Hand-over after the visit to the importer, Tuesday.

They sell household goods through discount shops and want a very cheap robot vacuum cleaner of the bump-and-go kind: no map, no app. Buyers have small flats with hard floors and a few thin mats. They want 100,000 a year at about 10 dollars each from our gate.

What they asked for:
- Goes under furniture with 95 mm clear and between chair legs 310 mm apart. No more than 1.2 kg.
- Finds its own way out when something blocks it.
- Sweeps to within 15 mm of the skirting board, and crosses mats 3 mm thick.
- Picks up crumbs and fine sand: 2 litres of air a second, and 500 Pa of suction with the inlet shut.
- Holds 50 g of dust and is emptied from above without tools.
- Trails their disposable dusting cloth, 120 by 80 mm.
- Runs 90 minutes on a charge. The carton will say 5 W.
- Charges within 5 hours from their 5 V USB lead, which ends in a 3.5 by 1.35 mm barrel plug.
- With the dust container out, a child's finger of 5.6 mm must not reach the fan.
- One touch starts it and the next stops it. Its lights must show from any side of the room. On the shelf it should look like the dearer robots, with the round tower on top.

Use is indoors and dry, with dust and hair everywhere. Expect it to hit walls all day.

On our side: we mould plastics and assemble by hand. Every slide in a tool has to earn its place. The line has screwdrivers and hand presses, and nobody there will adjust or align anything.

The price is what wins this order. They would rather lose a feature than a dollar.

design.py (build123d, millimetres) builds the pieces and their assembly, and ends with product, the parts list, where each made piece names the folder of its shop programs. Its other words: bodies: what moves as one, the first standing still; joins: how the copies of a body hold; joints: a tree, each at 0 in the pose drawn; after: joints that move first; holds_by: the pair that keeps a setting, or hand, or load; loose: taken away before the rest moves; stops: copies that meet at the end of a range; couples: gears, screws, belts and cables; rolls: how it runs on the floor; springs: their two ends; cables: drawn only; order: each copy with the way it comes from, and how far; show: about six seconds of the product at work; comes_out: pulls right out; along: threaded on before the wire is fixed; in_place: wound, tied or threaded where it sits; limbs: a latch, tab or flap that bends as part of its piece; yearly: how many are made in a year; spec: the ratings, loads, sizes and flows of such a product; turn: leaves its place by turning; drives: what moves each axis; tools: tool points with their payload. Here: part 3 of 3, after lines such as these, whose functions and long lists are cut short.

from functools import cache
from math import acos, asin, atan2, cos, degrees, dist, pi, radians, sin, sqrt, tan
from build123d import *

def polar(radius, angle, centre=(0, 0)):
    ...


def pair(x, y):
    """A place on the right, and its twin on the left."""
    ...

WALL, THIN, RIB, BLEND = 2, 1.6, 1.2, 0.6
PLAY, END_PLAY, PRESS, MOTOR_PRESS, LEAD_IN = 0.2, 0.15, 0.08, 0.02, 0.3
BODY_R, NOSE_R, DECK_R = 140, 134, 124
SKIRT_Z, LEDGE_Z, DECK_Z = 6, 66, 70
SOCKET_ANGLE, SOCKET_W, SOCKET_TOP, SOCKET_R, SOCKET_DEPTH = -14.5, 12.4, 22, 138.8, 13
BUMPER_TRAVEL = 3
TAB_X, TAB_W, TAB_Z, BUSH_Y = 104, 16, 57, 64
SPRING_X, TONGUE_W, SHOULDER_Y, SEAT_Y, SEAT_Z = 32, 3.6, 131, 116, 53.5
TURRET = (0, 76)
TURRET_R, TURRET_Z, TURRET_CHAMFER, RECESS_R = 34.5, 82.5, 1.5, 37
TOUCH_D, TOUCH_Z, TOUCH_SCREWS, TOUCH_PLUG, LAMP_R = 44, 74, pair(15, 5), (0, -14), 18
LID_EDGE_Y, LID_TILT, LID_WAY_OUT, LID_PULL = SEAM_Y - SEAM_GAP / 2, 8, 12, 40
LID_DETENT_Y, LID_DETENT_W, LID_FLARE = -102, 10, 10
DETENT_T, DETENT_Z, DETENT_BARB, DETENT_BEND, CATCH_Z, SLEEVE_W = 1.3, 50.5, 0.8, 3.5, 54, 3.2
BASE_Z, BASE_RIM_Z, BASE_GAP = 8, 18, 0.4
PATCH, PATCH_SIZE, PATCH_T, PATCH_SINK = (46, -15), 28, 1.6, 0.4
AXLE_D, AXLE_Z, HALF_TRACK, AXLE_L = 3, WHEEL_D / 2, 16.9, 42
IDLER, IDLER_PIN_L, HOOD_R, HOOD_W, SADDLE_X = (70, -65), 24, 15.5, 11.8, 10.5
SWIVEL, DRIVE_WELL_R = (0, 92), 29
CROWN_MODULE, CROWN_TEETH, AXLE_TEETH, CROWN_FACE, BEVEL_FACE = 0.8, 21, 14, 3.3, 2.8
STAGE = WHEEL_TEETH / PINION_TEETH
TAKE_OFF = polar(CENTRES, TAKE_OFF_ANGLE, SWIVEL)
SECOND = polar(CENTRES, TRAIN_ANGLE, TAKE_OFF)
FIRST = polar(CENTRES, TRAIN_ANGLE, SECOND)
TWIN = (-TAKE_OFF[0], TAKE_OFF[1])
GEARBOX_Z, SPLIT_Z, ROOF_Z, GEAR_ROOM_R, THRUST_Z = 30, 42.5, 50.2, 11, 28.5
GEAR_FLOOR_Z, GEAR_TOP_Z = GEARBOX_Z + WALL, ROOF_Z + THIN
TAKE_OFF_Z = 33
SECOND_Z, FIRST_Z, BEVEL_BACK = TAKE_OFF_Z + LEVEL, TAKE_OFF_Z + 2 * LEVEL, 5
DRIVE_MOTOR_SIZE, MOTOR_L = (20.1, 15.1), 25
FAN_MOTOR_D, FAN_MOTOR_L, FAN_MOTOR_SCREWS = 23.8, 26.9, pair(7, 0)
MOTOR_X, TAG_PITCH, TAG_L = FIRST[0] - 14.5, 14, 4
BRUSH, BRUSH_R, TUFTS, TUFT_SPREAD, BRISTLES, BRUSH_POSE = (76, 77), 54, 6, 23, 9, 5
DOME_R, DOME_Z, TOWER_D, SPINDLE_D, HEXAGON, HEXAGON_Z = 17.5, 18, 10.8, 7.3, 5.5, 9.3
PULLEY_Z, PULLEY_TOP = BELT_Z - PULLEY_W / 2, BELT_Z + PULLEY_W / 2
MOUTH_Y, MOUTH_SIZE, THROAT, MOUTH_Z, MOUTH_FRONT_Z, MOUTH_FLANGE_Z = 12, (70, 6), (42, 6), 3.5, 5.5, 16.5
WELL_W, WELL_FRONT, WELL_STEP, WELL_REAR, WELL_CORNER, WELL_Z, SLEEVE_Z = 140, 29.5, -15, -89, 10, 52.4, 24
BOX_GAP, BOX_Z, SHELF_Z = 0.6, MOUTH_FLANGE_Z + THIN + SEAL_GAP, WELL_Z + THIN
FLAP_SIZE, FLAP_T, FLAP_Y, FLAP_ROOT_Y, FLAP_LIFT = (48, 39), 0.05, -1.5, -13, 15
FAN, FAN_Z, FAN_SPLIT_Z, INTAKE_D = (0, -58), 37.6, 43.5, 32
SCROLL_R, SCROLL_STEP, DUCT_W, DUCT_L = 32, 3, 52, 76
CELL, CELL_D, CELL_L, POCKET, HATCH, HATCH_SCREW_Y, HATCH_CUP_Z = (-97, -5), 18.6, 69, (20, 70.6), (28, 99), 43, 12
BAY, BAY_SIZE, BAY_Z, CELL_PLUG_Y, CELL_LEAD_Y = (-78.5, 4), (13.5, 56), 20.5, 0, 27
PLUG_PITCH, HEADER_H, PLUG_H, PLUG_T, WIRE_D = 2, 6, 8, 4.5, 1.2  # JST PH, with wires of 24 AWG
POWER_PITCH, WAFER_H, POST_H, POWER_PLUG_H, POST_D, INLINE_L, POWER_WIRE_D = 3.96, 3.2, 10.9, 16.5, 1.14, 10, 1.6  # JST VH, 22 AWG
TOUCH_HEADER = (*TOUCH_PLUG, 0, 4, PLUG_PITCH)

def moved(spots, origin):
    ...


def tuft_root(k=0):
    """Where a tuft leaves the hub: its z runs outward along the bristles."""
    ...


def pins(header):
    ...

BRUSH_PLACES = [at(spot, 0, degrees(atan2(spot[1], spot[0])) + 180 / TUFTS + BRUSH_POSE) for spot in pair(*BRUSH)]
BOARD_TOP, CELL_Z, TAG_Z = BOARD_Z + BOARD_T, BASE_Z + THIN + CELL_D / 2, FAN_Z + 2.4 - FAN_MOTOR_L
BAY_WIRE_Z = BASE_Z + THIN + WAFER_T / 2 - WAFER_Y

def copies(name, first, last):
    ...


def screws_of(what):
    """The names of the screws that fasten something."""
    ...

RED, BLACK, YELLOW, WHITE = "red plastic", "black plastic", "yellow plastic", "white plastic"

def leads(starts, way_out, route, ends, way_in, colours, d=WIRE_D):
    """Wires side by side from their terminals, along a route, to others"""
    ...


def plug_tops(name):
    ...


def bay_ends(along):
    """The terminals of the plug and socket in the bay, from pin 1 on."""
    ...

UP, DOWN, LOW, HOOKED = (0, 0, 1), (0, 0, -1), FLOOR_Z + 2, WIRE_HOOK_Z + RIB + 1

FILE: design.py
CABLES = [
    *leads([(MOTOR_X - MOTOR_L - TAG_L, FIRST[1] + side * TAG_PITCH / 2, SPLIT_Z) for side in (-1, 1)], (-1, -0.5, -1),
           [(-68, 65, 33), (-60, 51, 24), (-42, 46, LOW + 1), (-25, 46, LOW), (25, 46, LOW), (50, 45, LOW + 3), (68, 40, 26), (79, 27, 36)],
           plug_tops("drive"), DOWN, (RED, BLACK)),
    *leads([(FAN_MOTOR_D / 2 + 3, FAN[1] + side * TAG_PITCH / 2, TAG_Z - PLAY) for side in (1, -1)], (1, 0, 0),
           [(32, -53, 14), (50, -43, 21), (63, -31, 36), (74, -17, 44), (79, -8, 45)], plug_tops("fan")[::-1], DOWN, (BLACK, RED), POWER_WIRE_D),
    *leads([(CELL[0] + sqrt((CELL_D / 2) ** 2 - (CELL_Z - BAY_WIRE_Z) ** 2), CELL_LEAD_Y + side * 1.7, BAY_WIRE_Z) for side in (1, 0, -1)], (1, 0, 0),
           [(BAY[0] - 2.6, CELL_LEAD_Y - 2.6, BAY_WIRE_Z)], bay_ends(POWER_PLUG_H), (0, -1, 0), (RED, BLACK, WHITE), POWER_WIRE_D),
    *leads(bay_ends(-INLINE_L), (0, -1, 0),
           [(BAY[0], -17, 19), (-77, -22, 27), (-69, -26, 27), (-62, -24.5, 17), (-54, -24, LOW + 1), (-44, -24, LOW), (44, -24, LOW),
            (54, -24, LOW + 1), (63, -26, 16), (70, -32, 26), (79, -34, 39), (85, -28, 45)],
           plug_tops("cell"), DOWN, (RED, BLACK, WHITE), POWER_WIRE_D),
    *leads([(*polar(2, SOCKET_ANGLE + side * 90, polar(SOCKET_R - SOCKET_DEPTH - 3, SOCKET_ANGLE)), (BASE_Z + SOCKET_TOP) / 2) for side in (-1, 1)],
           (*polar(-1, SOCKET_ANGLE), 0), [(110, -33, 17), (103, -36, 26), (101, -28, 34)], plug_tops("socket"), DOWN, (RED, BLACK)),
    # The turret's lead runs taut in the shell's hooks, away from the belts. Its loop, which lets the top be lifted, hangs in the empty rear bay
    *leads([(*p, TOUCH_Z - PLUG_H) for p in moved(pins(TOUCH_HEADER), TURRET)[::-1]], DOWN,
           [(0, 57, 58.5), (2, 47, 58.5), (9, 42, HOOKED - 0.5), (16, 42, HOOKED), (24, 42, HOOKED), (56, 42, HOOKED), (76, 42, HOOKED), (90, 35, HOOKED),
            (94, 22, HOOKED), (94, 12, HOOKED), (94, -40, HOOKED), (94, -52, HOOKED - 0.5), (93, -70, 56), (100, -77, 49), (108, -68, 44), (111, -45, 42),
            (110, -12, 40), (110, 6, 37)], plug_tops("turret")[::-1], DOWN, (WHITE, YELLOW, BLACK, RED)),
]


def made(name, material, finish, **more):
    return {name: {"folder": name.lower().replace(" ", "_").replace("-", "_"), "material": material, "finish": finish, **more}}


def bought(name, what, material, finish, grams, **more):
    return {name: {"bought": what, "material": material, "finish": finish, "grams": grams, **more}}


def put(names, way=UP, travel=30, **more):
    return {"put": [names] if isinstance(names, str) else names, "from": list(way), "travel": travel, **more}


def first(*names):
    return {"put": list(names)}


def group(name, *steps):
    return {"group": name, "steps": list(steps)}

def hinge(name, spot, z, axis=UP, on="frame", moves=None, **more):
    return {"name": name, "type": "hinge", "on": on, "moves": moves or name, "at": [*spot, z], "axis": list(axis), **more}


RIGHT, LEFT, AHEAD, BEHIND = (1, 0, 0), (-1, 0, 0), (0, 1, 0), (0, -1, 0)
DRIVE_MOTOR = "brushed DC motor 130, 3.7 V 2 W, 8000 rpm, knurled shaft 2 x 7"
FAN_MOTOR = "brushed DC motor 260, 3.7 V 3 W, 10000 rpm, knurled shaft 2 x 7"
DRIVE = ["Drive motor-1", "Drive rotor-1"]
LID_FREE = {"detent": DETENT_BEND, "lid.turn": LID_TILT}
LID_PIVOT, LID_WAY = [0, LID_EDGE_Y, LEDGE_Z], (0, *polar(1, 180 - LID_WAY_OUT))
HUBS = copies("Wheel hub", 1, 2) + copies("Idler hub", 1, 2)
HEADER_COPIES = [*copies("Two-pin header", 1, 2), "Fan header-1", "Cell header-1", "Four-pin header-1"]
PLUG_COPIES = [name.replace("header", "plug") for name in HEADER_COPIES]
STEP_UP = CROWN_TEETH / AXLE_TEETH

product = {
    "name": "Robot vacuum cleaner",
    "yearly": 100000,  # An estimate
    "pieces": {
        **made("Base", "ABS", WHITE),
        **made("Upper shell", "ABS", WHITE),
        **made("Front panel", "ABS", WHITE),
        **made("Lid", "ABS", WHITE),
        **made("Bumper", "ABS", WHITE),
        **made("Bumper bush", "acetal (POM)", WHITE),
        **made("Bumper spring", "stainless steel 304", "stainless steel 304"),
        **made("Turret", "ABS", WHITE),
        **made("Diffuser", "PS", "clear"),
        **made("Touch board", "FR4", "green plastic"),
        **made("Touch spring", "spring steel", "nickel"),
        **made("Gearbox", "ABS", BLACK),
        **made("Gearbox cover", "ABS", BLACK),
        **made("Motor pinion", "acetal (POM)", WHITE),
        **made("Bevel wheel", "PA6", WHITE),
        **made("Reduction gear", "acetal (POM)", WHITE),
        **made("Output gear", "acetal (POM)", WHITE),
        **made("Take-off shaft", "cold-heading steel C10C", "zinc steel"),
        **made("Output shaft", "cold-heading steel C10C", "zinc steel"),
        **made("Driving pulley", "acetal (POM)", WHITE),
        **made("Twin pulley", "acetal (POM)", WHITE),
        **made("Carrier", "acetal (POM)", BLACK),
        **made("Carrier cap", "acetal (POM)", BLACK),
        **made("Crown gear", "acetal (POM)", WHITE),
        **made("Axle pinion", "acetal (POM)", WHITE),
        **made("Axle", "cold-heading steel C10C", "zinc steel"),
        **made("Wheel hub", "PP", BLACK),
        **made("Idler hub", "PP", BLACK),
        **made("Tyre", "TPE", "black rubber"),
        **made("Brush shaft", "acetal (POM)", WHITE),
        **made("Brush hub", "PP", BLACK),
        **made("Suction mouth", "ABS", "light grey plastic"),
        **made("Scraper lip", "TPE", "grey rubber"),
        **made("Inlet seal", "foam", "black rubber"),
        **made("Dust box", "PS", "clear"),
        **made("Dust box cover", "ABS", "clear"),
        **made("Inlet flap", "PET", "clear", flexible=True),
        **made("Filter", "felt", WHITE),
        **made("Filter frame", "PP", "grey plastic"),
        **made("Fan seal", "foam", "black rubber"),
        **made("Fan housing", "ABS", BLACK),
        **made("Fan cover", "ABS", BLACK),
        **made("Impeller", "ABS", BLACK),
        **made("Exhaust grille", "ABS", WHITE),
        **made("Main board", "FR4", "green plastic"),
        **made("Battery cover", "ABS", WHITE),
        **bought("Drive motor", DRIVE_MOTOR, "steel", "zinc steel", 16.2),
        **bought("Drive rotor", DRIVE_MOTOR, "steel", "steel", 0.8),
        **bought("Fan motor", FAN_MOTOR, "steel", "zinc steel", 27.2,
                 threads=[{"male": False, "d": 2, "pitch": 0.4, "from": [x, y, 0], "to": [x, y, -3.5]} for x, y in FAN_MOTOR_SCREWS]),
        **bought("Fan rotor", FAN_MOTOR, "steel", "steel", 0.8),
        **bought("Capacitor", "ceramic disc capacitor 100 nF 50 V", "ceramic", "orange plastic", 0.2),
        **bought("Tuft", "tuft of nylon bristles 0.2 with its anchor wire", "PA6", BLACK, 0.2),
        **bought("Belt", "round rubber drive belt 1.5 x 55", "rubber", "light grey rubber", 0.4),  # stretched by 14%; slips at 22 mN m
        **bought("Cell", "lithium-ion 18650 cell pack 3.7 V 3000 mAh with 6 A protection board, 10k thermistor and three-wire lead", "steel", "blue plastic", 48),
        **bought("Charging socket", "DC barrel socket 3.5 x 1.35, 5 V 2 A", "PBT-GF30", "dark grey plastic", 2),
        **bought("Two-pin header", "connector header JST B2B-PH-K", "PA6", WHITE, 0.1),
        **bought("Two-pin plug", "connector plug JST PHR-2, 2 A", "PA6", WHITE, 0.1),
        **bought("Fan header", "connector header JST B2P-VH", "PA6", WHITE, 0.6),
        **bought("Fan plug", "connector plug JST VHR-2N, 10 A", "PA6", WHITE, 0.7),
        **bought("Cell header", "connector header JST B3P-VH", "PA6", WHITE, 0.9),
        **bought("Cell plug", "connector plug JST VHR-3N, 10 A", "PA6", WHITE, 1),
        **bought("Inline socket", "connector, wire-to-wire socket for JST VHR-3N, 10 A", "PA6", WHITE, 1.3),
        **bought("Four-pin header", "connector header JST B4B-PH-K", "PA6", WHITE, 0.2),
        **bought("Four-pin plug", "connector plug JST PHR-4, 2 A", "PA6", WHITE, 0.2),
        **bought("Cloth patch", "self-adhesive hook tape 28 x 28", "PA6", "light grey plastic", 0.4),
        **bought("Mop cloth", "non-woven dusting cloth 120 x 80", "felt", WHITE, 1),
        "Gear pin": {"bought": "ISO2338 2x18"},
        "Idler pin": {"bought": "ISO2338 3x24"},
        "Washer": {"bought": "ISO7089 M2.5"},
        "Motor screw": {"bought": "ISO7045 M2x4"},  # set with thread lock
        "Screw": {"bought": "TAPPING 2.6x8"},
        "Long screw": {"bought": "TAPPING 2.6x10"},
    },
    "bodies": {
        "frame": ["Base-1"],
        "bumper": ["Bumper-1"],
        "lid": ["Lid-1"],
        "cloth": ["Mop cloth-1"],
        "carrier": ["Carrier-1", "Carrier cap-1", *screws_of("carrier")],
        "axle": ["Axle-1", "Axle pinion-1", *copies("Wheel hub", 1, 2), *copies("Tyre", 1, 2)],
        "output": ["Output shaft-1", "Output gear-1", "Crown gear-1"],
        "take-off": ["Take-off shaft-1", "Reduction gear-2", "Driving pulley-1"],
        "second gear": ["Reduction gear-1"],
        "first gear": ["Bevel wheel-1"],
        "drive rotor": ["Drive rotor-1", "Motor pinion-1"],
        "twin pulley": ["Twin pulley-1"],
        "right brush": ["Brush shaft-1", "Brush hub-1", *copies("Tuft", 1, 6), screws_of("brushes")[0]],
        "left brush": ["Brush shaft-2", "Brush hub-2", *copies("Tuft", 7, 12), screws_of("brushes")[1]],
        "right idler": ["Idler hub-1", "Tyre-3"],
        "left idler": ["Idler hub-2", "Tyre-4"],
        "fan": ["Fan rotor-1", "Impeller-1"],
    },
    "joins": [
        ["Motor pinion-1", "Drive rotor-1", "press"],
        ["Impeller-1", "Fan rotor-1", "press"],
        *[[hub, "Take-off shaft-1", "press"] for hub in ("Reduction gear-2", "Driving pulley-1")],
        *[[hub, "Output shaft-1", "press"] for hub in ("Output gear-1", "Crown gear-1")],
        *[[hub, "Axle-1", "press"] for hub in ("Axle pinion-1", "Wheel hub-1", "Wheel hub-2")],
        *[[pin, "Base-1", "snap"] for pin in copies("Idler pin", 1, 2)],
        *[[f"Tyre-{k + 1}", hub, "press"] for k, hub in enumerate(HUBS)],
        # A brass anchor wire in the fold of each tuft bites into the wall of its hole
        *[[f"Tuft-{k + 1}", f"Brush hub-{k // TUFTS + 1}", "press"] for k in range(2 * TUFTS)],
        ["Filter-1", "Filter frame-1", "weld"],  # The felt is of PP too, and is welded by ultrasound along the rails and round its slots
        ["Filter frame-1", "Dust box-1", "snap"],
        ["Dust box cover-1", "Dust box-1", "snap"],
        ["Dust box cover-1", "Upper shell-1", "snap"],
        # Flap, seals and patches are self-adhesive
        ["Inlet flap-1", "Dust box-1", "glue"],
        ["Inlet seal-1", "Suction mouth-1", "glue"],
        ["Fan seal-1", "Fan cover-1", "glue"],
        *[[patch, "Base-1", "glue"] for patch in copies("Cloth patch", 1, 2)],
        ["Capacitor-1", "Drive motor-1", "solder"],
        ["Capacitor-2", "Fan motor-1", "solder"],
        ["Touch spring-1", "Touch board-1", "solder"],
        ["Four-pin header-2", "Touch board-1", "solder"],
        *[[header, "Main board-1", "solder"] for header in HEADER_COPIES],
        *[[plug, header, "press"] for plug, header in zip(PLUG_COPIES, HEADER_COPIES)],
        ["Four-pin plug-2", "Four-pin header-2", "press"],
        ["Cell plug-2", "Inline socket-1", "press"],
        ["Inline socket-1", "Battery cover-1", "rests"],
    ],
    "joints": [
        # The carrier turns freely on the output shaft, and needs no spring to centre it: two tyres on one stiff axle keep their heading
        # over the floor (it takes 55 mN m to twist them), and the body swings in behind them on its idlers, like a trailer, within 0.4 m.
        # So on a run it turns back on the shaft as fast as the shaft turns on. A drag of 2.6 N, eight times that of the run, swings it round.
        hinge("output", SWIVEL, GEAR_FLOOR_Z),
        hinge("swivel", SWIVEL, THRUST_Z, on="output", moves="carrier"),
        hinge("axle", SWIVEL, AXLE_Z, LEFT, on="carrier"),
        hinge("take-off", TAKE_OFF, TAKE_OFF_Z),
        hinge("second gear", SECOND, SECOND_Z),
        hinge("first gear", FIRST, FIRST_Z),
        hinge("drive rotor", (MOTOR_X, FIRST[1]), SPLIT_Z, RIGHT),
        hinge("twin pulley", TWIN, PULLEY_Z),
        hinge("right brush", pair(*BRUSH)[0], DOME_Z),
        hinge("left brush", pair(*BRUSH)[1], DOME_Z, DOWN),
        hinge("right idler", pair(*IDLER)[0], AXLE_Z, LEFT),
        hinge("left idler", pair(*IDLER)[1], AXLE_Z, LEFT),
        hinge("fan", FAN, FAN_Z, DOWN),
        {"name": "bumper", "type": "slide", "on": "frame", "moves": "bumper", "at": [0, SEAT_Y, TAB_Z], "axis": BEHIND, "range": [0, BUMPER_TRAVEL]},
        # Shut, the lid is held by its tabs and its detent, and once off that by the hand. It tilts about its front edge and is drawn out.
        {"name": "lid", "type": "turn-slide", "on": "frame", "moves": "lid", "at": LID_PIVOT, "axis": LID_WAY, "about": LEFT,
         "range": {"turn": [0, LID_TILT], "slide": [0, LID_PULL]}, "comes_out": True, "holds_by": "hand", "after": LID_FREE},
        # The cloth clings to the hook tape, and is peeled off
        {"name": "cloth", "type": "slide", "on": "frame", "moves": "cloth", "at": [0, PATCH[1], BASE_Z], "axis": BEHIND, "range": [0, 30], "loose": True},
    ],
    "limbs": [
        {"name": "detent", "of": "Lid-1", "box": [[-LID_DETENT_W, LID_DETENT_Y - 3, DETENT_Z - 1], [LID_DETENT_W, LID_DETENT_Y + 3, LEDGE_Z - END_PLAY]],
         "at": [0, LID_DETENT_Y + DETENT_T / 2, LEDGE_Z - END_PLAY], "axis": RIGHT, "range": [0, DETENT_BEND]},
        {"name": "flap", "of": "Inlet flap-1", "box": [[-FLAP_SIZE[0], FLAP_ROOT_Y, SHELF_Z - 1], [FLAP_SIZE[0], WELL_FRONT, SHELF_Z + 1]],
         "at": [0, FLAP_ROOT_Y, SHELF_Z + FLAP_T / 2], "axis": RIGHT, "range": [0, FLAP_LIFT]},
    ],
    "stops": [{"joint": "bumper", "at": end, "between": ["Bumper-1", "Bumper bush-1"]} for end in (0, BUMPER_TRAVEL)],
    "couples": [
        {"follows": "axle", "drive": "swivel", "ratio": -STEP_UP, "between": ["Axle pinion-1", "Crown gear-1"]},
        {"follows": "take-off", "drive": "output", "ratio": -STAGE, "between": ["Reduction gear-2", "Output gear-1"]},
        {"follows": "second gear", "drive": "take-off", "ratio": -STAGE, "between": ["Reduction gear-1", "Reduction gear-2"]},
        {"follows": "first gear", "drive": "second gear", "ratio": -STAGE, "between": ["Bevel wheel-1", "Reduction gear-1"]},
        {"follows": "drive rotor", "drive": "first gear", "ratio": STAGE, "between": ["Motor pinion-1", "Bevel wheel-1"]},
        {"follows": "twin pulley", "drive": "take-off", "ratio": -1, "between": ["Twin pulley-1", "Driving pulley-1"]},
        {"follows": "right brush", "drive": "twin pulley", "between": ["Brush shaft-1", "Twin pulley-1"], "belt": "Belt-1"},
        {"follows": "left brush", "drive": "take-off", "between": ["Brush shaft-2", "Driving pulley-1"], "belt": "Belt-2"},
    ],
    "springs": [{"copy": f"Bumper spring-{k + 1}", "from": ["frame", [x, SEAT_Y, TAB_Z]], "to": ["bumper", [x, SHOULDER_Y, TAB_Z]]}
                for k, x in enumerate((SPRING_X, -SPRING_X))],
    "rolls": {"along": AHEAD, "wheels": [["axle", "Tyre-1"], ["axle", "Tyre-2"], ["right idler", "Tyre-3"], ["left idler", "Tyre-4"]], "driven_by": "axle"},
    # The drive motor gives 1.2 mN m at 8000 rpm: 81 to 1 at the output shaft, 54 to 1 at the wheels and the brushes.
    "drives": [
        {"joint": "output", "by": DRIVE, "rated": 0.065, "peak": 0.22, "speed": 590},
        {"joint": "fan", "by": ["Fan motor-1", "Fan rotor-1"], "rated": 0.0018, "peak": 0.008, "speed": 60000},
    ],
    "tools": [{"on": "Dust box-1", "at": [0, 0, BOX_Z + THIN], "payload_kg": 0.05}],
    "cables": CABLES,
    "order": [
        group("drive motor", first(*DRIVE), put("Motor pinion-1", RIGHT, 10), put("Capacitor-1", UP, 10)),
        group("output", first("Output shaft-1"), put("Output gear-1", DOWN)),
        group("take-off", first("Take-off shaft-1"), put("Reduction gear-2", DOWN, 15)),
        *[group(f"wheel {k}", first(f"Wheel hub-{k}"), put(f"Tyre-{k}", RIGHT, 15)) for k in (1, 2)],
        *[group(f"idler {k}", first(f"Idler hub-{k}"), put(f"Tyre-{k + 2}", RIGHT, 15), put(f"Idler pin-{k}", RIGHT, 20)) for k in (1, 2)],
        group("wheel set", first("Axle-1"), put("Axle pinion-1", RIGHT, 20), put("@wheel 1", RIGHT, 15), put("@wheel 2", LEFT, 15)),
        group("drive", first("Gearbox-1"), put(copies("Gear pin", 1, 2)), put("@output"), put("@take-off"), put("Reduction gear-1"),
              put("@drive motor"), put("Bevel wheel-1"), put("Gearbox cover-1"), put(screws_of("gearbox cover")),
              put("Driving pulley-1"), put("Twin pulley-1"), put("Washer-1"), put(screws_of("twin pulley")),
              put("Carrier-1", DOWN), put("Crown gear-1", DOWN), put("@wheel set", DOWN), put("Carrier cap-1", DOWN), put(screws_of("carrier"), DOWN)),
        group("fan motor", first("Fan motor-1", "Fan rotor-1"), put("Capacitor-2", RIGHT, 10)),
        group("fan", first("Fan housing-1"), put("@fan motor", DOWN), put(copies("Motor screw", 1, 2)), put("Impeller-1"), put("Fan cover-1"),
              put("Fan seal-1"), put("Exhaust grille-1", BEHIND)),
        group("main board", first("Main board-1"), put(HEADER_COPIES)),
        group("cell plug", first("Inline socket-1"), put("Cell plug-2", AHEAD, 10)),
        group("touch board", first("Touch board-1"), put("Four-pin header-2", DOWN), put("Touch spring-1"), put("Four-pin plug-2", DOWN)),
        group("bumper", first("Bumper-1"), put(copies("Bumper spring", 1, 2), BEHIND, 25)),
        group("top", first("Upper shell-1"), put("Front panel-1"), put(screws_of("panel"), DOWN, 70),
              put("@touch board"), put(screws_of("touch board")), put("Diffuser-1"), put("Turret-1"), put(screws_of("turret"), DOWN, 70),
              put("@bumper", AHEAD, 140), put(copies("Bumper bush", 1, 2), DOWN, 60), put(screws_of("bumper"), DOWN, 60)),
        group("filter", first("Filter frame-1"), put("Filter-1", DOWN, 15)),
        group("dust box", first("Dust box-1"), put("Inlet flap-1"), put("@filter"), put("Dust box cover-1")),
        *[group(f"brush {n + 1}", first(f"Brush hub-{n + 1}"),
                *[put(f"Tuft-{n * TUFTS + k + 1}", (place * tuft_root(k)).z_axis.direction, 10) for k in range(TUFTS)])
          for n, place in enumerate(BRUSH_PLACES)],
        first("Base-1"),
        put("@idler 1", DOWN), put("@idler 2", DOWN),
        put("Scraper lip-1", UP, 60), put("Suction mouth-1", UP, 60), put(screws_of("mouth"), UP, 60), put("Inlet seal-1", UP, 60),
        put("@drive", UP, 60), put(screws_of("gearbox"), UP, 40), put(copies("Brush shaft", 1, 2), UP, 60),
        {"put": copies("Belt", 1, 2), "in_place": "wound"},  # They are endless, and are stretched over their pulleys
        put("@fan", UP, 60), put(screws_of("fan")),
        put("@main board", UP, 50), put(screws_of("main board"), UP, 50), put("Charging socket-1", UP, 50),
        # The socket's lead is threaded through the bay's roof, and the pair hangs on it until the cover is on
        put("Cell-1", DOWN), put("@cell plug", DOWN), put("Battery cover-1", DOWN), put(screws_of("battery cover"), DOWN),
        put(PLUG_COPIES, UP, 40),
        put("@top", UP, 70), put(screws_of("shell"), DOWN, 60),
        put("@brush 1", DOWN), put("@brush 2", DOWN), put(screws_of("brushes"), DOWN), put(copies("Cloth patch", 1, 2), DOWN),
        put("Mop cloth-1", DOWN), put("@dust box", UP, 60),
        put("Lid-1", LID_WAY, LID_PULL, turn={"at": LID_PIVOT, "axis": LEFT, "angle": LID_TILT}),
    ],
    "show": [
        {"light": True, "seconds": 0.2},
        {"move": {"fan": 600, "flap": FLAP_LIFT}, "seconds": 0.2},
        {"move": {"output": 720, "swivel": -720, "fan": 3600}, "seconds": 2, "steady": True},
        {"move": {"bumper": BUMPER_TRAVEL, "fan": 4000}, "seconds": 0.2},
        {"move": {"output": 1080, "bumper": 0, "fan": 6500}, "seconds": 1.4, "steady": True},
        {"move": {"output": 1440, "swivel": -1080, "fan": 8300}, "seconds": 1, "steady": True},
        {"move": {"flap": 0, "detent": DETENT_BEND}, "seconds": 0.2},
        {"move": {"lid.turn": LID_TILT}, "seconds": 0.4},
        {"move": {"lid.slide": LID_PULL}, "seconds": 0.5},
    ],
    "spec": {
        "size": [2 * BODY_R, 2 * BODY_R, TURRET_Z],
        "grams": 1000,
        "volts": 3.7,
        "watts": 5,
        "run_hours": 1.5,
        # 2 litres a second when open; the pressure is the suction when shut, below that of the room
        "flows": [{"of": "air", "bar": 0.005, "in": [0, MOUTH_Y, BASE_Z], "out": [0, FAN[1] - DUCT_L + WALL, FAN_SPLIT_Z],
                   "open": {"flap": FLAP_LIFT}, "shut": {"flap": 0}}],
    },
}
